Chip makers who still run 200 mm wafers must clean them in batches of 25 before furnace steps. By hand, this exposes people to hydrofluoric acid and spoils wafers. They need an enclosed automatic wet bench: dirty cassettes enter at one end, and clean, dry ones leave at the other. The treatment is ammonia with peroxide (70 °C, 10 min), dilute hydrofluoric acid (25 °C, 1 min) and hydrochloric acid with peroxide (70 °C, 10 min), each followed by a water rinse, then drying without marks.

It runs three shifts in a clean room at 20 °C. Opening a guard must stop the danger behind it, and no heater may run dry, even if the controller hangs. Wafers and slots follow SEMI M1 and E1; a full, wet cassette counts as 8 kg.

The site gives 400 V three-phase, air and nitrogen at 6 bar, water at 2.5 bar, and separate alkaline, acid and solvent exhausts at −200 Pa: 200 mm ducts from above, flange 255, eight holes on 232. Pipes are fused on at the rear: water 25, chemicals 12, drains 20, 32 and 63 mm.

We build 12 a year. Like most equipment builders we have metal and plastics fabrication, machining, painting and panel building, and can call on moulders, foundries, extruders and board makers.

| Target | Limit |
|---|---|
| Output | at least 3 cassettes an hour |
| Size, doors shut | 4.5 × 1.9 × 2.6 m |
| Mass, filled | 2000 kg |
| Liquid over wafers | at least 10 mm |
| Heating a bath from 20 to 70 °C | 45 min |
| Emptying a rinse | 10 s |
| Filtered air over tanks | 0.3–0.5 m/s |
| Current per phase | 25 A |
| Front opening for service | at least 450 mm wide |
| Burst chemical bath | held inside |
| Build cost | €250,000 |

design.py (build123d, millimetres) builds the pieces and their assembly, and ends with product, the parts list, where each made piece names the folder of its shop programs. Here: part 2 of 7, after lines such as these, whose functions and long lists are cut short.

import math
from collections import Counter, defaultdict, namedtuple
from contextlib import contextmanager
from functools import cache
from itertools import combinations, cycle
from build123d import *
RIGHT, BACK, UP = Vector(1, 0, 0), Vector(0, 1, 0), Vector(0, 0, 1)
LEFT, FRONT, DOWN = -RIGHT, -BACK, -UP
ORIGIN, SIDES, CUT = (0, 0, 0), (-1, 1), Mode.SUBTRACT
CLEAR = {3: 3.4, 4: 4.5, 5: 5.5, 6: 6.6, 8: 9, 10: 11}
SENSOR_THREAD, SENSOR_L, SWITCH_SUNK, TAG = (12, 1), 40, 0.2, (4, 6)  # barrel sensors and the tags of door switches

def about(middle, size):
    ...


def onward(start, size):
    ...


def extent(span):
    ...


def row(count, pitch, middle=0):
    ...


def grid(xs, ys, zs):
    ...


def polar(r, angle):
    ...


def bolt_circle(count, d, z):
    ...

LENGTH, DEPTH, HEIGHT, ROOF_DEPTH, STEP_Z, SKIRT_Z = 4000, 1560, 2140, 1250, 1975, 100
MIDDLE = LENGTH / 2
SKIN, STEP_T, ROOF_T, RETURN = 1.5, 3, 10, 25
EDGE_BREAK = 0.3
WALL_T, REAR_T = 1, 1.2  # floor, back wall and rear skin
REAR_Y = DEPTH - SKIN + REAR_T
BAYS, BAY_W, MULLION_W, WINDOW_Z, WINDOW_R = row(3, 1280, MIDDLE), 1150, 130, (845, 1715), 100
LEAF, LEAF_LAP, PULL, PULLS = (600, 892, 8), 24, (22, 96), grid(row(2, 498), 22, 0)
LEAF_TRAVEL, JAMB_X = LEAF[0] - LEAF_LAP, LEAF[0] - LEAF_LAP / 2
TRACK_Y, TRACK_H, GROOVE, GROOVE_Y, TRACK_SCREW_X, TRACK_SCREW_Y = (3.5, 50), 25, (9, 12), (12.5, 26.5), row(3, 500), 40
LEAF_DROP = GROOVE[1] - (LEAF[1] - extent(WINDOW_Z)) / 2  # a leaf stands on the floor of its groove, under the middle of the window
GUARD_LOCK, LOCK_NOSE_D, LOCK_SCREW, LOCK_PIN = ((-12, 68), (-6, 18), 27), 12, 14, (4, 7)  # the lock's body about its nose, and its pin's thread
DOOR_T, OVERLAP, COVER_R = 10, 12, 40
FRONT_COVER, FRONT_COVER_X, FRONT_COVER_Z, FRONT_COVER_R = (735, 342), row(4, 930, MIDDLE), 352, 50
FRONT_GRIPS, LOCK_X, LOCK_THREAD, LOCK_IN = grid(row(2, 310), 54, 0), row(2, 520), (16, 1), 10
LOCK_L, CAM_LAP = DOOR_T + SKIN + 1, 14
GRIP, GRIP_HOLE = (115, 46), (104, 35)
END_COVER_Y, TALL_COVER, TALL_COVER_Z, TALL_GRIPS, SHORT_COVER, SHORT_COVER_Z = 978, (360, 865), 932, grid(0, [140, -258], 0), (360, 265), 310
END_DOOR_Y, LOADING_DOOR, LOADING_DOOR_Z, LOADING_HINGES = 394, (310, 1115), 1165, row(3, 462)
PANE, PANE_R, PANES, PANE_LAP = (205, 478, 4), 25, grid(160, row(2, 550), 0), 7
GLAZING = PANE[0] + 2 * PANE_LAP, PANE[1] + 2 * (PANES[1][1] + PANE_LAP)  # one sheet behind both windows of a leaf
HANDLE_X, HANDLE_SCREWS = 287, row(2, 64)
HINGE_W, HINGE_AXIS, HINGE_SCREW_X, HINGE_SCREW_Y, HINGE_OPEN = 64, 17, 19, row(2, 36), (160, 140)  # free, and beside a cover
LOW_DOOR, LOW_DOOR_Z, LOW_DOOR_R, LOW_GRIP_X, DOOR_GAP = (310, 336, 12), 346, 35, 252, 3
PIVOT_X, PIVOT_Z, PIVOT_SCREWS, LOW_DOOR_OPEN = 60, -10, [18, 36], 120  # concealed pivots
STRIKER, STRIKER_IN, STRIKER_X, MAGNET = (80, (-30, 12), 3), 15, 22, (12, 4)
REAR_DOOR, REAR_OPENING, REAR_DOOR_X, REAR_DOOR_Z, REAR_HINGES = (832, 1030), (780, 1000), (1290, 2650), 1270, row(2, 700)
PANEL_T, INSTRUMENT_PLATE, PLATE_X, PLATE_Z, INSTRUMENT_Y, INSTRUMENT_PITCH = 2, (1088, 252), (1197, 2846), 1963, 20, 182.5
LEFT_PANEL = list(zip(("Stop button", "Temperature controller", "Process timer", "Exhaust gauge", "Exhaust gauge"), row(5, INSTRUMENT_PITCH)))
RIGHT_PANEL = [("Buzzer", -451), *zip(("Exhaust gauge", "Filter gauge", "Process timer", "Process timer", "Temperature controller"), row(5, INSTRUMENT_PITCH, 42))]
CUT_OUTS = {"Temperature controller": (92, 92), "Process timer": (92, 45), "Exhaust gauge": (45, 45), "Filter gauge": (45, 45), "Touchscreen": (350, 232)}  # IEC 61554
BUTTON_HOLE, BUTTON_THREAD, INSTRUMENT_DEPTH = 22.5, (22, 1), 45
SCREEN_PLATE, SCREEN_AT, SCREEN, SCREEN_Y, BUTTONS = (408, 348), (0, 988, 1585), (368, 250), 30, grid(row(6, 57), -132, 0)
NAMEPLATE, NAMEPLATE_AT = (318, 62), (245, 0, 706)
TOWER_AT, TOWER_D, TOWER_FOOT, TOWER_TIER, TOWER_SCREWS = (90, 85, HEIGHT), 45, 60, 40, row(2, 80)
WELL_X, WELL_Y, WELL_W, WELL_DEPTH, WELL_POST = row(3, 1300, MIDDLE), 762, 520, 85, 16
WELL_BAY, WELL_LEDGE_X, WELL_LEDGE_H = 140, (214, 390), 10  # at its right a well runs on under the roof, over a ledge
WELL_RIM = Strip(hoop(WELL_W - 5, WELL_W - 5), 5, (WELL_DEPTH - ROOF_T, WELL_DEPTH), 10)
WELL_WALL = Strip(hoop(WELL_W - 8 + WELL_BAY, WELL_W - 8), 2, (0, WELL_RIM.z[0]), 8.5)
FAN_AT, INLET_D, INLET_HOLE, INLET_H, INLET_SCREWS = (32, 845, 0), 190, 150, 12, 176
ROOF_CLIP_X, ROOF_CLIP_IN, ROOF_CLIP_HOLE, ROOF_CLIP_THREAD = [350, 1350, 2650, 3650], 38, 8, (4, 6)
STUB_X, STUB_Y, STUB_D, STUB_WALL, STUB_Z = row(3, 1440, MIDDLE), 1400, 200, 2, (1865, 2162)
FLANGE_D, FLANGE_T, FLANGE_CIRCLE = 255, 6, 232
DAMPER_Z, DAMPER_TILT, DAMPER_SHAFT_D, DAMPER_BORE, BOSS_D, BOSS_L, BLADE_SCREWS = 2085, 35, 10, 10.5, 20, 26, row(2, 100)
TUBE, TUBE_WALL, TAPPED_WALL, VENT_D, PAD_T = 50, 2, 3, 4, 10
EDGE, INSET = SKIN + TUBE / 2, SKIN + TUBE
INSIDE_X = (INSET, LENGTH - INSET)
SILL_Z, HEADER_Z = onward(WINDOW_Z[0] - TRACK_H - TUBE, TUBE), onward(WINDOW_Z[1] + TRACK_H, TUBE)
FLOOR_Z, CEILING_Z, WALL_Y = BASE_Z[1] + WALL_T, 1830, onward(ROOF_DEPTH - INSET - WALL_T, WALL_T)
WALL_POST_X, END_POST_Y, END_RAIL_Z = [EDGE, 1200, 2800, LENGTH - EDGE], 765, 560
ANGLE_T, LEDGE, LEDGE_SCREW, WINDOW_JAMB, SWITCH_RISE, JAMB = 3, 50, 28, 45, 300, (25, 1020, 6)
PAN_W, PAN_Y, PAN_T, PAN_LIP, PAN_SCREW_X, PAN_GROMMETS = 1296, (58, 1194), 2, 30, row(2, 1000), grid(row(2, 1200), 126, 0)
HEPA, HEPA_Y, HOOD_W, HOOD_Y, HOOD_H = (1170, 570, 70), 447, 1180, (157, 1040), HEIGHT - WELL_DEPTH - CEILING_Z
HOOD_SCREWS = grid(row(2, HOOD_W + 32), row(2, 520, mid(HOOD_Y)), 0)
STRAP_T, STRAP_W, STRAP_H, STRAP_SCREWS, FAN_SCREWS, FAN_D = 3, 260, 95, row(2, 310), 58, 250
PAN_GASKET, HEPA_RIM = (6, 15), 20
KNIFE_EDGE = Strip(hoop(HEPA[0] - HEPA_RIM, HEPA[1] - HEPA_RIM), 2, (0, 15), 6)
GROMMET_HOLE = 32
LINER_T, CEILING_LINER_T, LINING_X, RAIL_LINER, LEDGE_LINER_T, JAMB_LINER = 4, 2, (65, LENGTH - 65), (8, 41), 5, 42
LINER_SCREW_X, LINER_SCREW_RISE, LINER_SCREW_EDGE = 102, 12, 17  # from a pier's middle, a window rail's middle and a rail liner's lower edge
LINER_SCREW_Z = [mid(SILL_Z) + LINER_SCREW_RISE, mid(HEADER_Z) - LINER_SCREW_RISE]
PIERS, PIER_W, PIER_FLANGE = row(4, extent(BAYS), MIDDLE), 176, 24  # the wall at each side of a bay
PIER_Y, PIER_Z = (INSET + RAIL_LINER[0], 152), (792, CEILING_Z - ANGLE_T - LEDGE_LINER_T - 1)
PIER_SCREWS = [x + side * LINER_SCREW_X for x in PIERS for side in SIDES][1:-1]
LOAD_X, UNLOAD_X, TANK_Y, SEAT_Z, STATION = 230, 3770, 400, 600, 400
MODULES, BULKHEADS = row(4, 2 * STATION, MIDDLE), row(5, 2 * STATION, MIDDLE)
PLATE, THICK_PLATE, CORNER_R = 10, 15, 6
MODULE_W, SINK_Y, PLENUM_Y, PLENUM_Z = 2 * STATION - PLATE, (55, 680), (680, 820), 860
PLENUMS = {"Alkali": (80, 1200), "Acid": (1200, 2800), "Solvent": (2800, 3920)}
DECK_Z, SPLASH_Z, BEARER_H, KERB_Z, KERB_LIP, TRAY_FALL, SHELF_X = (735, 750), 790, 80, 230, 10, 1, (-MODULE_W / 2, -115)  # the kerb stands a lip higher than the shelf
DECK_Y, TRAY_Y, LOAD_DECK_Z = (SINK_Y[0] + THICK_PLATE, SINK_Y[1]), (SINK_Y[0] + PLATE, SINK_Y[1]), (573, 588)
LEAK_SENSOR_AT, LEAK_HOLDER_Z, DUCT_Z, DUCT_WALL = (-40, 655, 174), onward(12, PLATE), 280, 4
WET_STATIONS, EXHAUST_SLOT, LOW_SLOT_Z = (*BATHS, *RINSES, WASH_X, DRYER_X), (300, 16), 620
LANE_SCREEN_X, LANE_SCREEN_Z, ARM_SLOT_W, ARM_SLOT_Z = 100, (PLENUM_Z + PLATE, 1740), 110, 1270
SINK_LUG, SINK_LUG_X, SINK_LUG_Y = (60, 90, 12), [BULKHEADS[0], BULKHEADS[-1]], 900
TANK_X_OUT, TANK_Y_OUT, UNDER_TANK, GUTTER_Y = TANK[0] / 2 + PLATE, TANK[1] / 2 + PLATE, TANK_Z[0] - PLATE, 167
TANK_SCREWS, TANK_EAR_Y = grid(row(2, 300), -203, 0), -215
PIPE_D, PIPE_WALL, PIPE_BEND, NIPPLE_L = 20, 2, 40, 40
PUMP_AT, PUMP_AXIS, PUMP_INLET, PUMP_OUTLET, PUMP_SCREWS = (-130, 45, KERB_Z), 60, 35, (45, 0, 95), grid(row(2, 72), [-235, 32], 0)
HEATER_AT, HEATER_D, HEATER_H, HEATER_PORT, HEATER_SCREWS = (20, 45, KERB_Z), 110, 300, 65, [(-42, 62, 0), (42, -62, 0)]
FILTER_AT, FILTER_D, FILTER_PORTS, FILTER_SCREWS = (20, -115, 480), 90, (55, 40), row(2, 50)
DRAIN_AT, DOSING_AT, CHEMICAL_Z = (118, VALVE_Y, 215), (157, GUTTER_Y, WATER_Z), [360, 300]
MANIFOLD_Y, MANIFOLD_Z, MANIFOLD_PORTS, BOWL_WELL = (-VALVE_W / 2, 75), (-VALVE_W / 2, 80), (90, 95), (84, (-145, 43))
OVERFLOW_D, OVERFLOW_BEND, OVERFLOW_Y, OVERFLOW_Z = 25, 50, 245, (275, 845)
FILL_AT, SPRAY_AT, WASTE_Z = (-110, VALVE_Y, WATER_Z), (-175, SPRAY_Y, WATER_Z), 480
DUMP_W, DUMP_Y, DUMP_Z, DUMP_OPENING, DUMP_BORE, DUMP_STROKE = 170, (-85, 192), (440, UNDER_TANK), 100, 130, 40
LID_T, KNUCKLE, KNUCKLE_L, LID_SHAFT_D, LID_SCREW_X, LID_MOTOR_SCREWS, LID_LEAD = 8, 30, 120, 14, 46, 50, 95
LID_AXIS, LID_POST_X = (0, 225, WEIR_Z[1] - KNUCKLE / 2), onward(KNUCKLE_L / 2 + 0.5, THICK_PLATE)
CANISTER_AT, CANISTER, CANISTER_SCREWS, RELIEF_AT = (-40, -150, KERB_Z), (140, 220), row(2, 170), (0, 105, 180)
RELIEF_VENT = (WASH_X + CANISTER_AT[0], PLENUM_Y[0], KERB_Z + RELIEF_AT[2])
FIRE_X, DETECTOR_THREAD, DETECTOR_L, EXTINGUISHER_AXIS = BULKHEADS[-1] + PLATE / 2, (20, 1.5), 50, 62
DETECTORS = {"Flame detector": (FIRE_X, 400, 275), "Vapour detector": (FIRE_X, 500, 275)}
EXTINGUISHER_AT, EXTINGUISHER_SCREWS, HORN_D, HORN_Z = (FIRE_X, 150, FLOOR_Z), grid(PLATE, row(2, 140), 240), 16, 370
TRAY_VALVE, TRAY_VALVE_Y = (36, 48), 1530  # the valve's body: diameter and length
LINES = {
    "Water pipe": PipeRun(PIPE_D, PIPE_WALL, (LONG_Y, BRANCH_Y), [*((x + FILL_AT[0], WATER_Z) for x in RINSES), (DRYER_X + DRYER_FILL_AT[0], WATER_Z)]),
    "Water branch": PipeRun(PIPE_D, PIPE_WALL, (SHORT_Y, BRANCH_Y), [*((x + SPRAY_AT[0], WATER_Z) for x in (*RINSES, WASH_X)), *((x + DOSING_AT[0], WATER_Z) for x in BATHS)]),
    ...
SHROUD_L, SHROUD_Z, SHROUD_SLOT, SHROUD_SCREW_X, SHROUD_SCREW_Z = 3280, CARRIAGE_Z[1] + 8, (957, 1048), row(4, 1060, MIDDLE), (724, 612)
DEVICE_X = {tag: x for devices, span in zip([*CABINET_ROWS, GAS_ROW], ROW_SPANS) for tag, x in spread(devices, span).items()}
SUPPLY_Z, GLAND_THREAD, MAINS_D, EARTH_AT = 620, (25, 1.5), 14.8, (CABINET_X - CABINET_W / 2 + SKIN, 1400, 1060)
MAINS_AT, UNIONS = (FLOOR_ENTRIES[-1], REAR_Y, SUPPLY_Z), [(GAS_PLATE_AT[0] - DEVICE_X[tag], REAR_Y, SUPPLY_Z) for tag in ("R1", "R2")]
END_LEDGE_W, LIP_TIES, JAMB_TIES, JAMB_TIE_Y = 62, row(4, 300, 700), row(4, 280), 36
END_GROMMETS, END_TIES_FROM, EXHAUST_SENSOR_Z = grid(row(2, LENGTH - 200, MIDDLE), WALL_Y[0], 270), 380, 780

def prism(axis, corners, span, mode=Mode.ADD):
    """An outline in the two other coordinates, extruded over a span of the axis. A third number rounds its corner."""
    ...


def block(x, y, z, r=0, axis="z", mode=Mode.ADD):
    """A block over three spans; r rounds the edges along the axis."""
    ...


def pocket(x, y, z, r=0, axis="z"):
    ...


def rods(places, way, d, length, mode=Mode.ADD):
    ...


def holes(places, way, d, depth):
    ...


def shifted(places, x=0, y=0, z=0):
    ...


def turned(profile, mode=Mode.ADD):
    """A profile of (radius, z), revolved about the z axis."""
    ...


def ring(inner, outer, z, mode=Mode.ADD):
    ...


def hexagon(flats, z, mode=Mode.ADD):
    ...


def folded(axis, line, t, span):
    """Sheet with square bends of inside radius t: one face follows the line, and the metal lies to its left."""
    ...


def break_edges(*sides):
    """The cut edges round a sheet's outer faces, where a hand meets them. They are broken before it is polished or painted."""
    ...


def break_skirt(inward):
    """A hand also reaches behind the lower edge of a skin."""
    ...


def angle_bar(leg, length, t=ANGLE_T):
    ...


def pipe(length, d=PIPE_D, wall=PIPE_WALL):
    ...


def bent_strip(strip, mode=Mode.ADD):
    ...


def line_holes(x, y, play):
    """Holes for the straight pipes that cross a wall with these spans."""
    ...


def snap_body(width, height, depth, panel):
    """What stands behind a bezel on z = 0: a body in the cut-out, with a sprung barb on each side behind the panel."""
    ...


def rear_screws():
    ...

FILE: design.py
def make_rear_skin():
    with BuildPart() as p:
        y = (REAR_Y - REAR_T, REAR_Y)
        block((0, LENGTH), y, (SKIRT_Z, STEP_Z))
        line_holes(INSIDE_X, y, 2)
        holes(rear_screws(), FRONT, CLEAR[6], REAR_T)
        holes(MAINS_AT, FRONT, GLAND_THREAD[0] + 0.5, REAR_T)
        holes(UNIONS, FRONT, BUTTON_HOLE, REAR_T)
        holes([(x, REAR_Y, z) for x, z in LINES["Feed casing"].places], FRONT, LINES["Feed casing"].d + 2, REAR_T)
        holes([(x, REAR_Y, z) for x, z in LINES["Tray drain pipe"].places], FRONT, TRAY_VALVE[0] + 2, REAR_T)
        for x in REAR_DOOR_X:
            pocket(about(x, REAR_OPENING[0]), y, about(REAR_DOOR_Z, REAR_OPENING[1]), 20, "y")
            holes(grid(x + REAR_DOOR[0] / 2 + HINGE_SCREW_X, REAR_Y, [REAR_DOOR_Z + z + step for z in REAR_HINGES for step in HINGE_SCREW_Y]), FRONT, CLEAR[6], REAR_T)
        break_edges(BACK)
        break_skirt(FRONT)
    return p.part


def make_mullion():
    with BuildPart() as p:
        block(MULLION_W, (0, SKIN), (0, HEADER_Z[0] - SILL_Z[1]))
        break_edges(FRONT)
    return p.part


def make_hinge_jamb():
    with BuildPart() as p:
        block(JAMB[0], JAMB[1], (-JAMB[2], 0))
        holes(grid(0, [y + step for y in LOADING_HINGES for step in HINGE_SCREW_Y], 0), DOWN, 5, JAMB[2])
    return p.part


def make_striker():
    """Stands into an opening: a stop, a plate for a magnet and a seat for door switches."""
    with BuildPart() as p:
        block(STRIKER[0], STRIKER[1], (-STRIKER[2], 0), 3)
        holes(grid(row(2, 2 * STRIKER_X), -STRIKER_IN, 0), DOWN, SENSOR_THREAD[0], STRIKER[2])
    return p.part


def make_lock_plate():
    """The stop of a pair of loading doors, and the seat of their guard locks."""
    with BuildPart() as p:
        block(STRIKER[0] + 20, STRIKER[1], (-STRIKER[2], 0), 3)
        holes(grid(row(2, 2 * STRIKER_X), -STRIKER_IN, 0), DOWN, LOCK_NOSE_D, STRIKER[2])
        holes(grid(row(2, 2 * (STRIKER_X + LOCK_SCREW)), -STRIKER_IN, 0), DOWN, 4, STRIKER[2])
    return p.part


def grommet(bore):
    r = GROMMET_HOLE / 2
    turned([(bore / 2, -2), (r + 1, -2), (r + 1, 0), (r, 0), (r, PAN_T), (r + 3, PAN_T), (r + 3, PAN_T + 2), (bore / 2, PAN_T + 2)])


def make_grommet():
    with BuildPart() as p:
        grommet(GROMMET_HOLE - 6)
    return p.part


def make_cable_grommet():
    with BuildPart() as p:
        grommet(6.5)
    return p.part


# ---------------------------------------------------------------- doors and covers: x along the wall, y up, z outward


def make_door_track():
    with BuildPart() as p:
        block(2 * JAMB_X - 6, TRACK_Y, (0, TRACK_H))
        for y in GROOVE_Y:
            pocket(2 * JAMB_X, about(y, GROOVE[0]), (TRACK_H - GROOVE[1], TRACK_H))
        holes((0, TRACK_SCREW_Y, 0), UP, 6, TRACK_H)
        holes(grid(TRACK_SCREW_X[::2], TRACK_SCREW_Y, 0), UP, 6, TRACK_H)
    return p.part


def make_sliding_door():
    with BuildPart() as p:
        block(LEAF[0], LEAF[1], (-LEAF[2], 0), 3)
        for x, y, _ in PULLS:
            pocket(about(x, PULL[0]), about(y, PULL[1]), (-6, 0), 10)
        for side in SIDES:
            holes(leaf_pin(side), LEFT * side, *LOCK_PIN)
    return p.part


def leaf_pin(side):
    return side * LEAF[0] / 2, LEAF_DROP + side * SWITCH_RISE, -LEAF[2] / 2


def make_lap_seal():
    """On the edge of a rear leaf; its lip wipes the back of the front one."""
    with BuildPart() as p:
        reach = extent(GROOVE_Y) - LEAF[2] + 0.3
        prism("y", [(-5, 0), (5, 0), (5, 1.5), (1, 1.5), (0.5, reach), (-0.5, reach), (-1, 1.5), (-5, 1.5)], extent(WINDOW_Z) - 0.4)
    return p.part


def make_flush_pull():
    with BuildPart() as p:
        block(PULL[0] + 4, PULL[1] + 4, (0, 1), 12)
        block(PULL[0] - 0.2, PULL[1] - 0.2, (-5.8, 0), 10)
        pocket(PULL[0] - 4, PULL[1] - 4, (-6, 1), 8)
    return p.part


def cover(size, r, grips):
    block(*size, (0, DOOR_T), r)
    for x, y, _ in grips:
        pocket(about(x, GRIP_HOLE[0]), about(y, GRIP_HOLE[1]), (0, DOOR_T), 4)


def striker_line(height):
    """How far from the middle of a cover its magnets and tags lie."""
    return height / 2 - OVERLAP - STRIKER_IN


def end_cover(size, grips):
    cover(size, COVER_R, grips)
    holes(grid(0, row(2, 2 * striker_line(size[1])), 0), UP, MAGNET[0] + 0.1, MAGNET[1] - SKIN)
    holes((STRIKER_X, striker_line(size[1]), 0), UP, *TAG)


def front_locks():
    return grid(LOCK_X, FRONT_COVER[1] / 2 - OVERLAP - LOCK_IN, DOOR_T)


def make_front_cover():
    with BuildPart() as p:
        cover(FRONT_COVER, FRONT_COVER_R, FRONT_GRIPS)
        holes(front_locks(), DOWN, LOCK_THREAD[0], DOOR_T)
    return p.part


def make_tall_cover():
    with BuildPart() as p:
        end_cover(TALL_COVER, TALL_GRIPS)
    return p.part


def make_short_cover():
    with BuildPart() as p:
        end_cover(SHORT_COVER, [ORIGIN])
    return p.part


def make_cover_button():
    """Cemented behind a cover, it lies in a corner of the opening and carries the weight."""
    with BuildPart() as p:
        rods(ORIGIN, DOWN, 2 * (COVER_R - OVERLAP) - 0.4, DOOR_T)
    return p.part


def make_cover_cleat():
    """Cemented behind a front cover, it lies along the bottom of the opening."""
    with BuildPart() as p:
        half, r = FRONT_COVER[0] / 2 - OVERLAP - 0.2, FRONT_COVER_R - OVERLAP
        prism("z", [(-half, 0.2, r), (half, 0.2, r), (half, r + 4), (-half, r + 4)], (-DOOR_T, 0))
    return p.part


def make_recessed_grip():
    with BuildPart() as p:
        block(*GRIP, (0, 2.5), 3)
        snap_body(*GRIP_HOLE, 20, DOOR_T)
        pocket(GRIP_HOLE[0] - 4, GRIP_HOLE[1] - 6, (-18, 2.5), 3)
    return p.part


def make_lock_barrel():
    with BuildPart() as p:
        block(25, 25, (0, 4), 4)
        rods(ORIGIN, DOWN, LOCK_THREAD[0], LOCK_L)
        holes((0, 0, 4), DOWN, 10.1, 20)
        holes((0, 0, 4), DOWN, 14.2, 3)
    return p.part


def make_lock_plug():
    with BuildPart() as p:
        turned([(0, 4), (7, 4), (7, 1), (5, 1), (5, -LOCK_L), (0, -LOCK_L)])
        rods((0, 0, -LOCK_L), DOWN, 6, 4)
        pocket(2, 9, (1.5, 4))
    return p.part


def make_lock_cam():
    with BuildPart() as p:
        reach = LOCK_IN + OVERLAP
        block(14, (-7, reach + 1.5), (-4, 0), 3)
        prism("y", [(-5, 0), (5, 0), (2, 1), (-2, 1)], about(reach, 2))
        holes(ORIGIN, DOWN, 6, 4)
    return p.part


def make_magnet():
    with BuildPart() as p:
        rods(ORIGIN, UP, *MAGNET)
    return p.part


def make_door_tag():
    with BuildPart() as p:
        rods(ORIGIN, UP, TAG[0] - 0.1, TAG[1] - 1.5)
    return p.part


def barrel_sensor(seat):
    """Its face is on z = 0 and looks up. Its lock nut or sealing collar bears on a seat that far behind the face."""
    rods(ORIGIN, DOWN, SENSOR_THREAD[0], SENSOR_L - 4)
    hexagon(17, (-seat - 4, -seat))
    rods((0, 0, -SENSOR_L), UP, 9, 4)


def make_door_switch():
    with BuildPart() as p:
        barrel_sensor(ANGLE_T - SWITCH_SUNK)
    return p.part


def make_guard_lock():
    """It bears on z = 0, with its nose in the jamb. A spring shoots its bolt behind the head of the door's pin, and a solenoid draws it."""
    with BuildPart() as p:
        x, y, depth = GUARD_LOCK
        block(x, y, (-depth, 0), 3)
        rods(ORIGIN, UP, LOCK_NOSE_D - 0.3, ANGLE_T - SWITCH_SUNK)
        holes(UP * ANGLE_T, DOWN, 9.5, 20)
        holes(RIGHT * LOCK_SCREW, DOWN, CLEAR[4], depth)
    return p.part


def make_lock_pin():
    with BuildPart() as p:
        r, length = LOCK_PIN[0] / 2, LOCK_PIN[1] - 0.5
        turned([(0, -length), (r, -length), (r, 0), (3, 0), (3, 6), (2, 6), (2, 11), (3, 11), (3, 13), (1.5, 15), (0, 15)])
    return p.part


def door_leaf(width, height, t, r):
    """Hinged along x = 0, with its two outer corners round."""
    prism("z", [(0, -height / 2, r), (width - DOOR_GAP / 2, -height / 2), (width - DOOR_GAP / 2, height / 2), (0, height / 2, r)], (0, t))


def hinge_holes(hinges):
    holes(grid(HINGE_SCREW_X, [y + step for y in hinges for step in HINGE_SCREW_Y], 0), UP, 5, DOOR_T)


def make_loading_door():
    with BuildPart() as p:
        door_leaf(*LOADING_DOOR, DOOR_T, COVER_R)
        for x, y, _ in PANES:
            pocket(about(x, PANE[0]), about(y, PANE[1]), (0, DOOR_T), PANE_R)
        pocket(about(PANES[0][0], GLAZING[0]), GLAZING[1], (0, PANE[2]), PANE_R + PANE_LAP)
        hinge_holes(LOADING_HINGES)
        holes(grid(HANDLE_X, HANDLE_SCREWS, 0), UP, CLEAR[5], DOOR_T)
        holes(grid(LOADING_DOOR[0] - STRIKER_X, row(2, 2 * striker_line(LOADING_DOOR[1])), 0), UP, *LOCK_PIN)
    return p.part


def make_window_pane():
    with BuildPart() as p:
        block(GLAZING[0] - 0.6, GLAZING[1] - 0.6, (0, PANE[2]), PANE_R + PANE_LAP)
    return p.part


def make_bow_handle():
    with BuildPart() as p:
        prism("x", [(-39, 0), (-25, 0), (-25, 24, 5), (25, 24, 5), (25, 0), (39, 0), (39, 34, 12), (-39, 34, 12)], 16)
        holes(grid(0, HANDLE_SCREWS, 0), UP, 5, 10)
    return p.part


def make_hinge_base():
    with BuildPart() as p:
        half = HINGE_W / 2
        block((-half, -0.5), HINGE_W, (0, HINGE_AXIS))
        holes((0, -half / 2, HINGE_AXIS), BACK, 12.6, half)
        for side in SIDES:
            rods((0, side * half / 2, HINGE_AXIS), BACK * side, 12, half / 2)
        rods((0, -half / 2, HINGE_AXIS), BACK, 6, half)
        holes(grid(-HINGE_SCREW_X, HINGE_SCREW_Y, 0), UP, CLEAR[5], HINGE_AXIS)
    return p.part


def make_hinge_leaf():
    with BuildPart() as p:
        half = HINGE_W / 2
        block((0.5, half), HINGE_W, (DOOR_T, HINGE_AXIS))
        rods((0, -half / 2, HINGE_AXIS), BACK, 12, half)
        for side in SIDES:
            holes((0, side * (half / 2 - 0.1), HINGE_AXIS), BACK * side, 12.6, half)
        holes((0, -half, HINGE_AXIS), BACK, 6.1, HINGE_W)
        holes(grid(HINGE_SCREW_X, HINGE_SCREW_Y, 0), UP, CLEAR[5], HINGE_AXIS)
    return p.part


def make_low_door():
    with BuildPart() as p:
        door_leaf(*LOW_DOOR, LOW_DOOR_R)
        pocket(about(LOW_GRIP_X, GRIP_HOLE[1]), GRIP_HOLE[0], (0, LOW_DOOR[2]), 4)
        pocket(about(LOW_GRIP_X, GRIP_HOLE[1] + 8), GRIP_HOLE[0] + 8, (0, LOW_DOOR[2] - DOOR_T), 8)
        holes(grid([PIVOT_X + x for x in PIVOT_SCREWS], row(2, LOW_DOOR[1] - 20), 0), UP, 4, 8.5)
    return p.part


def make_pivot_base():
    with BuildPart() as p:
        block(44, (DOOR_GAP, DOOR_GAP + 14), (2 * PIVOT_Z, -SKIN))
        rods((0, DOOR_GAP, PIVOT_Z), FRONT, 10, DOOR_GAP + 2)
        rods((0, 0, PIVOT_Z), FRONT, 6, 16)
    return p.part


def make_pivot_leaf():
    with BuildPart() as p:
        block((-8, 8), 16, (2 * PIVOT_Z + 2, -SKIN), 4, "y")
        block((0, 44), 16, (-SKIN - 5, -SKIN))
        holes((0, -8, PIVOT_Z), BACK, 6.1, 16)
        holes(grid(PIVOT_SCREWS, 0, 0), DOWN, CLEAR[4], 10)
    return p.part


def rear_lock():
    return (REAR_DOOR[0] + REAR_OPENING[0]) / 2 - LOCK_IN, 0, DOOR_T


def rear_door():
    block((0, REAR_DOOR[0]), REAR_DOOR[1], (0, DOOR_T), COVER_R)
    hinge_holes(REAR_HINGES)
    holes(rear_lock(), DOWN, LOCK_THREAD[0], DOOR_T)
    holes(grid(rear_lock()[0] - 40, HANDLE_SCREWS, 0), UP, CLEAR[5], DOOR_T)


def isolator_handle_place():
    return REAR_DOOR[0] / 2 + DEVICE_X["Q0"], 0, DOOR_T


def make_gas_panel_door():
    with BuildPart() as p:
        rear_door()
    return p.part


def make_cabinet_door():
    with BuildPart() as p:
        rear_door()
        holes(isolator_handle_place(), DOWN, BUTTON_THREAD[0], DOOR_T)
    return p.part


# ---------------------------------------------------------------- instruments


def panel(size, devices):
    block(*size, (0, PANEL_T), 2)
    for piece, x, y in devices:
        if piece in CUT_OUTS:
            pocket(about(x, CUT_OUTS[piece][0]), about(y, CUT_OUTS[piece][1]), (0, PANEL_T))
        else:
            holes((x, y, 0), UP, BUTTON_HOLE, PANEL_T)


def in_line(devices):
    return [(piece, x, INSTRUMENT_Y) for piece, x in devices]


def screen_devices():
    return [("Touchscreen", 0, SCREEN_Y), *(("Push button", x, y) for x, y, _ in BUTTONS)]


def make_left_instrument_plate():
    with BuildPart() as p:
        panel(INSTRUMENT_PLATE, in_line(LEFT_PANEL))
        break_edges(UP)
    return p.part


def make_right_instrument_plate():
    with BuildPart() as p:
        panel(INSTRUMENT_PLATE, in_line(RIGHT_PANEL))
        break_edges(UP)
    return p.part


def make_screen_plate():
    with BuildPart() as p:
        panel(SCREEN_PLATE, screen_devices())
        break_edges(UP)
    return p.part


def make_nameplate():
    with BuildPart() as p:
        panel(NAMEPLATE, [])
        break_edges(UP)
    return p.part


def instrument(piece, displays, keys, r=2):
    """A bezel with sunk displays over a row of keys."""
    width, height = CUT_OUTS[piece]
    block(width + 4, height + 4, (0, 8), r)
    snap_body(width, height, INSTRUMENT_DEPTH, PANEL_T)
    for y in displays:
        pocket(width - 12, y, (7, 8))
    rods(grid(row(keys, width / (keys + 0.5)), 7 - height / 2, 8), UP, 7, 1)


def make_temperature_controller():
    with BuildPart() as p:
        instrument("Temperature controller", [(14, 38), (-16, 8)], 4)
    return p.part


def make_process_timer():
    with BuildPart() as p:
        instrument("Process timer", [(-6, 17)], 4)
    return p.part


def make_exhaust_gauge():
    with BuildPart() as p:
        instrument("Exhaust gauge", [(-6, 16)], 3, 8)
    return p.part


def make_filter_gauge():
    with BuildPart() as p:
        instrument("Filter gauge", [(-6, 16)], 3, 8)
    return p.part


def button(bezel, cap, height):
    turned([(0, 0), (bezel / 2, 0), (bezel / 2, height / 2), (cap / 2, height / 2), (cap / 2, 0.8 * height), (0.35 * cap, height), (0, height)])
    rods(ORIGIN, DOWN, BUTTON_THREAD[0], 14)
    rods(ORIGIN, DOWN, 19, INSTRUMENT_DEPTH)


def make_stop_button():
    with BuildPart() as p:
        button(40, 80, 32)
    return p.part


def make_stop_guard():
    with BuildPart() as p:
        turned([(BUTTON_HOLE / 2, 0), (55, 0), (53, 18), (45, 18), (45, 2), (BUTTON_HOLE / 2, 2)])
    return p.part


def make_buzzer():
    with BuildPart() as p:
        button(44, 28, 14)
    return p.part


def make_push_button():
    with BuildPart() as p:
        button(34, 24, 14)
    return p.part


def make_ring_nut():
    with BuildPart() as p:
        ring(BUTTON_THREAD[0], 30, (-6, 0))
    return p.part


def make_touchscreen():
    with BuildPart() as p:
        block(*SCREEN, (0, 8), 5)
        pocket(SCREEN[0] - 50, SCREEN[1] - 44, (6.5, 8))
        snap_body(*CUT_OUTS["Touchscreen"], INSTRUMENT_DEPTH, PANEL_T)
    return p.part


def make_tower_base():
    with BuildPart() as p:
        block(104, 52, (0, 5), 22)
        rods(ORIGIN, UP, TOWER_D, TOWER_FOOT)
        holes(grid(TOWER_SCREWS, 0, 0), UP, CLEAR[5], 5)
    return p.part


def lamp_tier():
    rods(ORIGIN, UP, TOWER_D, TOWER_TIER)


def make_green_lamp():
    with BuildPart() as p:
        lamp_tier()
        chamfer(p.edges().filter_by(GeomType.CIRCLE), 1)
    return p.part


def make_amber_lamp():
    with BuildPart() as p:
        lamp_tier()
        chamfer(p.edges().filter_by(GeomType.CIRCLE), 1)
    return p.part


def make_red_lamp():
    with BuildPart() as p:
        lamp_tier()
        rods((0, 0, TOWER_TIER), UP, TOWER_D - 3, 6)
    return p.part


# ---------------------------------------------------------------- fan filter units and roof


def pan_screws():
    return grid(PAN_SCREW_X, [INSET + LEDGE_SCREW, WALL_Y[0] - LEDGE_SCREW], PAN_T)


def strap_screws():
    return shifted(grid(STRAP_SCREWS, 0, 0), *FAN_AT)


def make_ceiling_pan():
    with BuildPart() as p:
        folded("y", [(-PAN_W / 2, PAN_LIP), (-PAN_W / 2, 0), (PAN_W / 2, 0), (PAN_W / 2, PAN_LIP)], PAN_T, PAN_Y)
        pocket(HEPA[0] - 2 * HEPA_RIM, about(HEPA_Y, HEPA[1] - 2 * HEPA_RIM), (0, PAN_T), 5)
        holes(pan_screws(), DOWN, CLEAR[6], PAN_T)
        holes([*HOOD_SCREWS, *strap_screws()], UP, 4, PAN_T)
        holes(PAN_GROMMETS, UP, GROMMET_HOLE, PAN_T)
        holes(grid(-PAN_W / 2, LIP_TIES, PAN_LIP - 10), RIGHT, 8, PAN_W)
    return p.part


def make_knife_edge():
    """Welded all round on the pan."""
    with BuildPart() as p:
        bent_strip(KNIFE_EDGE)
    return p.part


def make_pan_gasket():
    with BuildPart() as p:
        block(PAN_GASKET[0], PAN_Y, (0, PAN_GASKET[1]))
    return p.part


def make_air_filter():
    """The gel in the channel of its frame closes round the pan's knife edge, so that it seals without a clamp."""
    with BuildPart() as p:
        block(HEPA[0], HEPA[1], (0, HEPA[2]))
        for z in ((0, 5), (HEPA[2] - 5, HEPA[2])):
            pocket(HEPA[0] - 2 * HEPA_RIM, HEPA[1] - 2 * HEPA_RIM, z)
        bent_strip(KNIFE_EDGE._replace(t=KNIFE_EDGE.t + 0.2, z=(0, KNIFE_EDGE.z[1] + 0.2)), CUT)
    return p.part


def hat(width, height, flange, t, y):
    half = width / 2
    folded("y", [(half + flange, PAN_T + t), (half, PAN_T + t), (half, height), (-half, height), (-half, PAN_T + t), (-half - flange, PAN_T + t)], t, y)


def make_fan_hood():
    with BuildPart() as p:
        hat(HOOD_W, HOOD_H, 28, SKIN, HOOD_Y)
        holes(UP * HOOD_H + FAN_AT, DOWN, INLET_HOLE + 14, SKIN)
        holes(shifted(bolt_circle(3, INLET_SCREWS, HOOD_H), *FAN_AT), DOWN, CLEAR[4], SKIN)
        holes(HOOD_SCREWS, UP, CLEAR[5], PAN_T + SKIN)
    return p.part


def hood_end():
    prism("y", [(-HOOD_W / 2, PAN_T), (HOOD_W / 2, PAN_T), (HOOD_W / 2, HOOD_H, 2 * SKIN), (-HOOD_W / 2, HOOD_H, 2 * SKIN)], (0, SKIN))


def make_hood_front():
    with BuildPart() as p:
        hood_end()
    return p.part


def make_hood_back():
    with BuildPart() as p:
        hood_end()
        holes((FAN_AT[0], 0, STRAP_H + 10), BACK, GROMMET_HOLE, SKIN)
    return p.part


def make_well_wall():
    with BuildPart() as p:
        bent_strip(WELL_WALL)
    return p.part


def make_well_rim():
    """Edges the opening in the roof."""
    with BuildPart() as p:
        bent_strip(WELL_RIM)
    return p.part


def make_well_post():
    with BuildPart() as p:
        block((-WELL_POST, 0), (-WELL_POST, 0), WELL_WALL.z)
    return p.part


def make_well_ledge():
    """Stiffens the hood beside the fan."""
    with BuildPart() as p:
        left, right = WELL_LEDGE_X
        folded("y", [(right, 0), (right, WELL_LEDGE_H), (left, WELL_LEDGE_H), (left, 0)], SKIN, WELL_W - 12)
        x, y, _ = well_corner()
        pocket((x - WELL_POST - 1, x + 1), (y - WELL_POST - 1, y), (0, WELL_LEDGE_H))
    return p.part


def well_corner():
    return WELL_W / 2, WELL_W / 2 - WELL_RIM.t, 0


def make_fan_strap():
    with BuildPart() as p:
        hat(STRAP_W, STRAP_H, 38, STRAP_T, 70)
        holes(grid(STRAP_SCREWS, 0, 0), UP, CLEAR[5], PAN_T + STRAP_T)
        holes(bolt_circle(4, FAN_SCREWS, STRAP_H), DOWN, CLEAR[4], STRAP_T)
    return p.part


def make_fan_motor():
    with BuildPart() as p:
        rods(ORIGIN, UP, 90, 22)
        rods(ORIGIN, UP, 20, 50)
        holes(bolt_circle(4, FAN_SCREWS, 0), UP, 4, 9)
    return p.part


def make_fan_wheel():
    with BuildPart() as p:
        turned([(10.05, 22.1), (46, 22.1), (46, 26), (FAN_D / 2, 26), (FAN_D / 2, 29), (46, 29), (42, 70), (0, 70), (0, 50.1), (10.05, 50.1)])
        ring(INLET_HOLE + 16, FAN_D, (104, 108))
        for angle in row(7, 360 / 7):
            prism("z", [polar(84, angle), polar(123, angle + 30), polar(123, angle + 32), polar(84, angle + 3)], (28, 105))
    return p.part


def make_inlet_ring():
    """Hangs under the hood, and leads the air into the wheel's eye."""
    with BuildPart() as p:
        r, low = INLET_HOLE / 2, -2 * INLET_H
        turned([(r, low), (r + 5, low), (r + 5, -INLET_H), (INLET_D / 2, -INLET_H), (INLET_D / 2, 0), (r + 7, 0), (r, -INLET_H)])
        holes(bolt_circle(3, INLET_SCREWS, 0), DOWN, 4, INLET_H)
    return p.part


def make_fan_guard():
    """Lies flat on the floor of the well."""
    with BuildPart() as p:
        with BuildSketch():
            Circle(INLET_D / 2)
            for r in range(80, 35, -10):
                Circle(r, mode=CUT)
                Circle(r - 8)
            with PolarLocations(0, 3, 45):
                Rectangle(INLET_D / 2 - 5, 6, align=(Align.MIN, Align.CENTER))
        extrude(amount=PANEL_T)
        holes(bolt_circle(3, INLET_SCREWS, 0), UP, CLEAR[4], PANEL_T)
    return p.part


def roof_clips(x):
    return grid(x, [ROOF_CLIP_IN, ROOF_DEPTH - ROOF_CLIP_IN], -ROOF_T)


def roof_panel(x, wells, clip_x):
    """Its seams run through the middle of the wells."""
    block(x, (RETURN + 2, ROOF_DEPTH - RETURN - 2), (-ROOF_T, 0))
    for well in wells:
        pocket(about(well, WELL_W + 3), about(WELL_Y, WELL_W + 3), (-ROOF_T, 0), CORNER_R)
    holes(roof_clips(clip_x), UP, *ROOF_CLIP_THREAD)


def make_loading_roof_panel():
    with BuildPart() as p:
        roof_panel((RETURN + 2, WELL_X[0] - 2), WELL_X[:1], ROOF_CLIP_X[0])
        holes((*TOWER_AT[:2], 0), DOWN, 16, ROOF_T)
        holes(grid([TOWER_AT[0] + x for x in TOWER_SCREWS], TOWER_AT[1], 0), DOWN, 5, ROOF_T)
    return p.part

def make_middle_roof_panel():
    with BuildPart() as p:
        pitch = extent(WELL_X)
        roof_panel((2, pitch - 2), [0, pitch], ROOF_CLIP_X[1] - WELL_X[0])
    return p.part


def make_unloading_roof_panel():
    with BuildPart() as p:
        roof_panel((2, WELL_X[0] - RETURN - 2), [0], ROOF_CLIP_X[-1] - WELL_X[-1])
    return p.part


def make_roof_rib():
    with BuildPart() as p:
        block(PLATE, ROOF_DEPTH - 2 * INSET - 4, (-50, 0))
    return p.part


def make_roof_clip():
    """Screwed into a panel from below, it snaps into the roof rail; a firm pull at a well draws it out."""
    with BuildPart() as p:
        r, (d, depth) = ROOF_CLIP_HOLE / 2, ROOF_CLIP_THREAD
        turned([(0, -14), (r - 1.5, -14), (r + 0.4, -TUBE_WALL), (r - 0.2, -TUBE_WALL), (r - 0.2, 0), (d / 2, 0), (d / 2, depth - 0.5), (0, depth - 0.5)])
        pocket(4, 3 * r, (-12, -0.8))
    return p.part


# ---------------------------------------------------------------- lining of the process chamber


def make_rail_liner():
    """Covers a window rail. Its wide holes let it grow."""
    with BuildPart() as p:
        block(LINING_X, onward(INSET, RAIL_LINER[0]), onward(-LINER_SCREW_EDGE, RAIL_LINER[1]))
        holes(grid(PIER_SCREWS, INSET, 0), BACK, CLEAR[8], RAIL_LINER[0])
    return p.part


def make_ledge_liner():
    with BuildPart() as p:
        angle_bar(LEDGE, extent(LINING_X), LEDGE_LINER_T)
        holes(grid(0, LEDGE_SCREW - ANGLE_T, [well + x - LINING_X[0] for well in WELL_X for x in PAN_SCREW_X]), RIGHT, CLEAR[8], LEDGE_LINER_T)
    return p.part


def make_apron_liner():
    """Covers the front skin over a load deck."""
    with BuildPart() as p:
        block(2 * (BULKHEADS[0] - LOAD_X) - PLATE, onward(SINK_Y[0], LINER_T), (LOAD_DECK_Z[1], SPLASH_Z))
    return p.part


def pier_liner(sides):
    """Covers the jambs beside a bay, with their guard locks and leads. Where it has no side, it meets an end liner."""
    half, front, back = PIER_W / 2 - LINER_T, PIER_Y[0], PIER_Y[1] - LINER_T
    leg, stub = [(half, back), (half, front), (PIER_W / 2 + PIER_FLANGE, front)], [(PIERS[0] - INSET - LINER_T - 0.5, back)]
    folded("z", [(side * x, y) for side in SIDES for x, y in (leg if side in sides else stub)[::side]], LINER_T, PIER_Z)
    holes(grid([side * LINER_SCREW_X for side in sides], front, LINER_SCREW_Z), BACK, CLEAR[6], LINER_T)


def make_mullion_liner():
    with BuildPart() as p:
        pier_liner(SIDES)
    return p.part


def make_left_corner_liner():
    with BuildPart() as p:
        pier_liner([1])
    return p.part


def make_right_corner_liner():
    with BuildPart() as p:
        pier_liner([1])
        mirror(about=Plane.YZ, mode=Mode.REPLACE)
    return p.part


def make_end_liner():
    """Frames a pair of loading doors from inside."""
    with BuildPart() as p:
        low, high, lintel = LOAD_DECK_Z[1], CEILING_Z - ANGLE_T - 1, LOADING_DOOR_Z + LOADING_DOOR[1] / 2
        post = about(END_POST_Y, TUBE)
        opening = [(PIER_Y[1], low), (PIER_Y[1], lintel, 20), (post[0] - ANGLE_T, lintel, 20), (post[0] - ANGLE_T, low)]
        prism("x", [(SINK_Y[0], low), *opening, (post[1], low), (post[1], high), (SINK_Y[0], high)], LINER_T)
    return p.part


def make_jamb_liner():
    with BuildPart() as p:
        angle_bar(JAMB_LINER, CEILING_Z - ANGLE_T - 1 - LOAD_DECK_Z[1])
    return p.part


def ceiling_liner(x):
    block(x, (INSET + LEDGE + 4, WALL_Y[0] - LEDGE - 4), CEILING_LINER_T)
    pocket(HEPA[0] - 2 * HEPA_RIM, about(HEPA_Y, HEPA[1] - 2 * HEPA_RIM), CEILING_LINER_T, CORNER_R)
    holes(shifted([*HOOD_SCREWS, *strap_screws()], z=CEILING_LINER_T / 2), DOWN, 6, CEILING_LINER_T)
    holes(shifted(PAN_GROMMETS, z=CEILING_LINER_T / 2), DOWN, GROMMET_HOLE + 3, CEILING_LINER_T)


def make_middle_ceiling_liner():
    with BuildPart() as p:
        ceiling_liner(PAN_W)
    return p.part


def make_loading_ceiling_liner():
    with BuildPart() as p:
        ceiling_liner((LINING_X[0] - WELL_X[0], PAN_W / 2))
    return p.part


def make_unloading_ceiling_liner():
    with BuildPart() as p:
        ceiling_liner((-PAN_W / 2, LINING_X[1] - WELL_X[-1]))
    return p.part


# ---------------------------------------------------------------- exhaust


def mitred_duct(length):
    ring(STUB_D - 2 * DUCT_WALL, STUB_D, (-STUB_D, length))
    split(bisect_by=Plane(ORIGIN, z_dir=(0, -1, 1)))


def make_cross_duct():
    with BuildPart() as p:
        mitred_duct(STUB_Y - PLENUM_Y[1])
    return p.part


def make_riser_duct():
    with BuildPart() as p:
        mitred_duct(STUB_Z[0] - 10 - DUCT_Z)
        holes((0, 0, EXHAUST_SENSOR_Z - DUCT_Z), LEFT, SENSOR_THREAD[0], STUB_D)
    return p.part


def make_exhaust_sensor():
    with BuildPart() as p:
        barrel_sensor(DUCT_WALL + 2)
    return p.part


def make_duct_clip():
    with BuildPart() as p:
        ring(STUB_D, STUB_D + 4, 80)
        for z in row(2, 50):
            ring(STUB_D + 2, STUB_D + 6, about(z, 12))
            rods((-12, STUB_D / 2 + 6, z), RIGHT, 9, 24)
    return p.part


def make_exhaust_stub():
    with BuildPart() as p:
        pipe(extent(STUB_Z), STUB_D, STUB_WALL)
        chamfer(edges().group_by(Axis.Z)[-1], EDGE_BREAK)
        holes((-STUB_D, 0, DAMPER_Z - STUB_Z[0]), RIGHT, BOSS_D, 2 * STUB_D)
    return p.part


def make_stub_flange():
    with BuildPart() as p:
        ring(STUB_D + 0.3, FLANGE_D, (0, FLANGE_T))
        holes(bolt_circle(8, FLANGE_CIRCLE, 0), UP, CLEAR[6], FLANGE_T)
    return p.part


def make_stub_foot():
    with BuildPart() as p:
        ring(STUB_D + 0.3, FLANGE_D, (0, STEP_T))
        holes(bolt_circle(4, FLANGE_CIRCLE, 0), UP, CLEAR[5], STEP_T)
    return p.part


def make_damper_boss():
    with BuildPart() as p:
        ring(DAMPER_BORE, BOSS_D, (0, BOSS_L))
        holes((0, 0, BOSS_L - 7), BACK, 5, BOSS_D)
    return p.part


def make_damper_bush():
    with BuildPart() as p:
        ring(DAMPER_BORE, BOSS_D, (0, BOSS_L / 2))
    return p.part


def make_damper_shaft():
    with BuildPart() as p:
        rods((0, 0, -STUB_D / 2 - 10), UP, DAMPER_SHAFT_D, STUB_D + 55)
        chamfer(p.edges().filter_by(GeomType.CIRCLE), 0.5)
        pocket(DAMPER_SHAFT_D, (3, DAMPER_SHAFT_D), STUB_D - 6)
        holes(grid(0, 3, BLADE_SCREWS), FRONT, 4, DAMPER_SHAFT_D)
    return p.part


def make_damper_blade():
    with BuildPart() as p:
        rods(ORIGIN, UP, STUB_D - 7, SKIN)
        holes(grid(BLADE_SCREWS, 0, 0), UP, CLEAR[4], SKIN)
    return p.part


def make_damper_knob():
    with BuildPart() as p:
        turned([(0, 0), (11, 0), (11, 18), (22.5, 18), (22.5, 30), (19, 33), (0, 33)])
        holes(bolt_circle(6, 52, 18), UP, 14, 15)
        holes(ORIGIN, UP, DAMPER_SHAFT_D + 0.05, 23)
        holes((0, 0, 8), BACK, 5, 11)
    return p.part


def make_thumb_screw():
    with BuildPart() as p:
        turned([(0, 0), (2.5, 0), (2.5, 10), (4, 10), (4, 16), (8, 16), (8, 21), (0, 21)])
    return p.part


# ---------------------------------------------------------------- sink and exhaust plenum, hot-gas welded


def exhaust_slots(x, y, width, heights):
    for station in WET_STATIONS:
        if x[0] < station < x[1]:
            for z in heights:
                pocket(about(station, width), y, about(z, EXHAUST_SLOT[1]), CORNER_R, "y")


def plenum_front(name):
    """At each station one slot draws from under the deck, and three from behind the tank."""
    x, y = PLENUMS[name], onward(PLENUM_Y[0], PLATE)
    block(x, y, (FLOOR_Z, PLENUM_Z))
    line_holes(x, y, 0.4)
    exhaust_slots(x, y, EXHAUST_SLOT[0], [LOW_SLOT_Z, *row(3, 28, 806)])


def plenum_back(name, stub):
    """Its slots draw clean air over the lane screen and down past the robot."""
    x, y = PLENUMS[name], onward(PLENUM_Y[1] - PLATE, PLATE)
    block(x, y, (FLOOR_Z, PLENUM_Z))
    line_holes(x, y, 0.4)
    exhaust_slots(x, y, EXHAUST_SLOT[0] / 2, [LOW_SLOT_Z])
    holes((STUB_X[stub], y[0], DUCT_Z), BACK, STUB_D - 2 * DUCT_WALL, PLATE)
    holes(grid([u for u in SHROUD_SCREW_X if x[0] < u < x[1]], y[0], SHROUD_SCREW_Z[0]), BACK, 6, PLATE)


def make_alkali_plenum_front():
    with BuildPart() as p:
        plenum_front("Alkali")
    return p.part


def make_acid_plenum_front():
    with BuildPart() as p:
        plenum_front("Acid")
    return p.part


def make_solvent_plenum_front():
    with BuildPart() as p:
        plenum_front("Solvent")
        holes(RELIEF_VENT, BACK, 4, PLATE)
    return p.part


def make_alkali_plenum_back():
    with BuildPart() as p:
        plenum_back("Alkali", 0)
    return p.part


def make_acid_plenum_back():
    with BuildPart() as p:
        plenum_back("Acid", 1)
    return p.part


def make_solvent_plenum_back():
    with BuildPart() as p:
        plenum_back("Solvent", 2)
    return p.part


def make_plenum_foot():
    with BuildPart() as p:
        block(LENGTH - 2 * PLENUMS["Alkali"][0], extent(PLENUM_Y) - 2 * PLATE, (0, PLATE))
    return p.part


def make_plenum_top():
    with BuildPart() as p:
        block(LENGTH - 2 * PLENUMS["Alkali"][0], extent(PLENUM_Y), (0, PLATE))
    return p.part


def make_plenum_baffle():
    """Shuts the ends, and keeps alkaline, acid and solvent fumes apart."""
    with BuildPart() as p:
        block(PLATE, extent(PLENUM_Y) - 2 * PLATE, (0, PLENUM_Z - FLOOR_Z - PLATE))
    return p.part


def make_sink_lug():
    """Welded to the plenum and screwed to a foot of the robot's beam, it keeps the tanks in line with the robot."""
    with BuildPart() as p:
        width, length, t = SINK_LUG
        block(width, onward(PLENUM_Y[1], length), (0, t))
        holes(BACK * SINK_LUG_Y, UP, CLEAR[6], t)
    return p.part


def make_lane_screen():
    """Two of them part the robot's lane from the tanks. The arm travels over them, and comes down in a slot at each station."""
    with BuildPart() as p:
        low, high = LANE_SCREEN_Z
        outline = [(0, high), (0, low), (LANE_SCREEN_X - MIDDLE, low), (LANE_SCREEN_X - MIDDLE, high)]
        for x in sorted(x for x in (LOAD_X, *WET_STATIONS) if x < MIDDLE):
            left, right = about(x - MIDDLE, ARM_SLOT_W)
            outline += [(left, high), (left, ARM_SLOT_Z, 20), (right, ARM_SLOT_Z, 20), (right, high)]
        prism("y", outline, PLATE)
    return p.part


def bulkhead():
    block(PLATE, SINK_Y, (FLOOR_Z, SPLASH_Z))


def make_bulkhead():
    with BuildPart() as p:
        bulkhead()
    return p.part


def make_dryer_bulkhead():
    with BuildPart() as p:
        bulkhead()
        holes(shifted(DETECTORS.values(), -BULKHEADS[-1]), LEFT, DETECTOR_THREAD[0], PLATE)
        foot = Vector(EXTINGUISHER_AT) + LEFT * BULKHEADS[-1]
        holes(foot + UP * HORN_Z, LEFT, HORN_D, PLATE)
        holes(shifted(EXTINGUISHER_SCREWS, *(foot + LEFT * PLATE)), LEFT, 6, PLATE)
    return p.part


def make_leak_tray():
    """Falls to the drain and the leak sensor at the rear; up to the kerb it holds a whole bath."""
    with BuildPart() as p:
        block(MODULE_W, (0.1 - extent(TRAY_Y), 0), (-PLATE, 0))
    return p.part


def make_kerb():
    with BuildPart() as p:
        block(MODULE_W, onward(SINK_Y[0], PLATE), (FLOOR_Z, KERB_Z + KERB_LIP))
    return p.part


def shelf(screws):
    block(SHELF_X, TRAY_Y, (KERB_Z - THICK_PLATE, KERB_Z))
    holes(shifted(screws, -STATION / 2, TANK_Y), DOWN, 6, THICK_PLATE)


def make_pump_shelf():
    """The filter's bowl is lowered into the opening, off its cartridge, and drawn forward."""
    with BuildPart() as p:
        shelf([*shifted(PUMP_SCREWS, *PUMP_AT), *shifted(HEATER_SCREWS, *HEATER_AT)])
        width, reach = BOWL_WELL
        pocket(about(FILTER_AT[0] - STATION / 2, width), tuple(TANK_Y + FILTER_AT[1] + y for y in reach), (KERB_Z - THICK_PLATE, KERB_Z), 30)
    return p.part


def make_alcohol_shelf():
    with BuildPart() as p:
        shelf(shifted(grid(CANISTER_SCREWS, 0, 0), *CANISTER_AT))
    return p.part


def make_shelf_rib():
    with BuildPart() as p:
        block((SHELF_X[1] - 20, SHELF_X[1]), TRAY_Y, (KERB_Z - 3 * THICK_PLATE, KERB_Z - THICK_PLATE))
    return p.part


def make_filter_stand():
    with BuildPart() as p:
        block((-THICK_PLATE, 0), FILTER_D, (KERB_Z - FILTER_AT[2], 20))
        holes(grid(0, FILTER_SCREWS, 0), LEFT, CLEAR[6], THICK_PLATE)
    return p.part


def make_fascia():
    """Carries the front of the deck, and stands above it as a splash lip."""
    with BuildPart() as p:
        block(MODULE_W, onward(SINK_Y[0], THICK_PLATE), (DECK_Z[0] - BEARER_H, SPLASH_Z))
    return p.part


def make_tank_bearer():
    with BuildPart() as p:
        block(THICK_PLATE, DECK_Y, (DECK_Z[0] - BEARER_H, DECK_Z[0]))
    return p.part


def deck():
    block(MODULE_W, tuple(y - TANK_Y for y in DECK_Y), DECK_Z)


def deck_holes(side, places, d):
    """For the station on that side of the module."""
    holes([(place[0] + side * STATION / 2, place[1], DECK_Z[0]) for place in places], UP, d, THICK_PLATE)


def lid_lead():
    return -LID_POST_X[1] - LID_LEAD, LID_AXIS[1]


def make_perforated_deck():
    with BuildPart() as p:
        deck()
        for side in SIDES:
            pocket(about(side * STATION / 2, 2 * TANK_X_OUT + 5), (-TANK_Y_OUT - 2.5, DUMP_Y[1] + 2.5), DECK_Z, CORNER_R)
            deck_holes(side, TANK_SCREWS, 6)
            deck_holes(side, grid(row(9, 40), row(3, 30, -270), 0), 10)
        deck_holes(-1, [DOSING_AT, lid_lead()], PIPE_D + 2)
        deck_holes(1, [SPRAY_AT], PIPE_D + 2)
        pocket(about(DRAIN_AT[0] - STATION / 2, OVERFLOW_D + 5), (0, OVERFLOW_Y + OVERFLOW_D / 2 + 2.5), DECK_Z, CORNER_R)
    return p.part
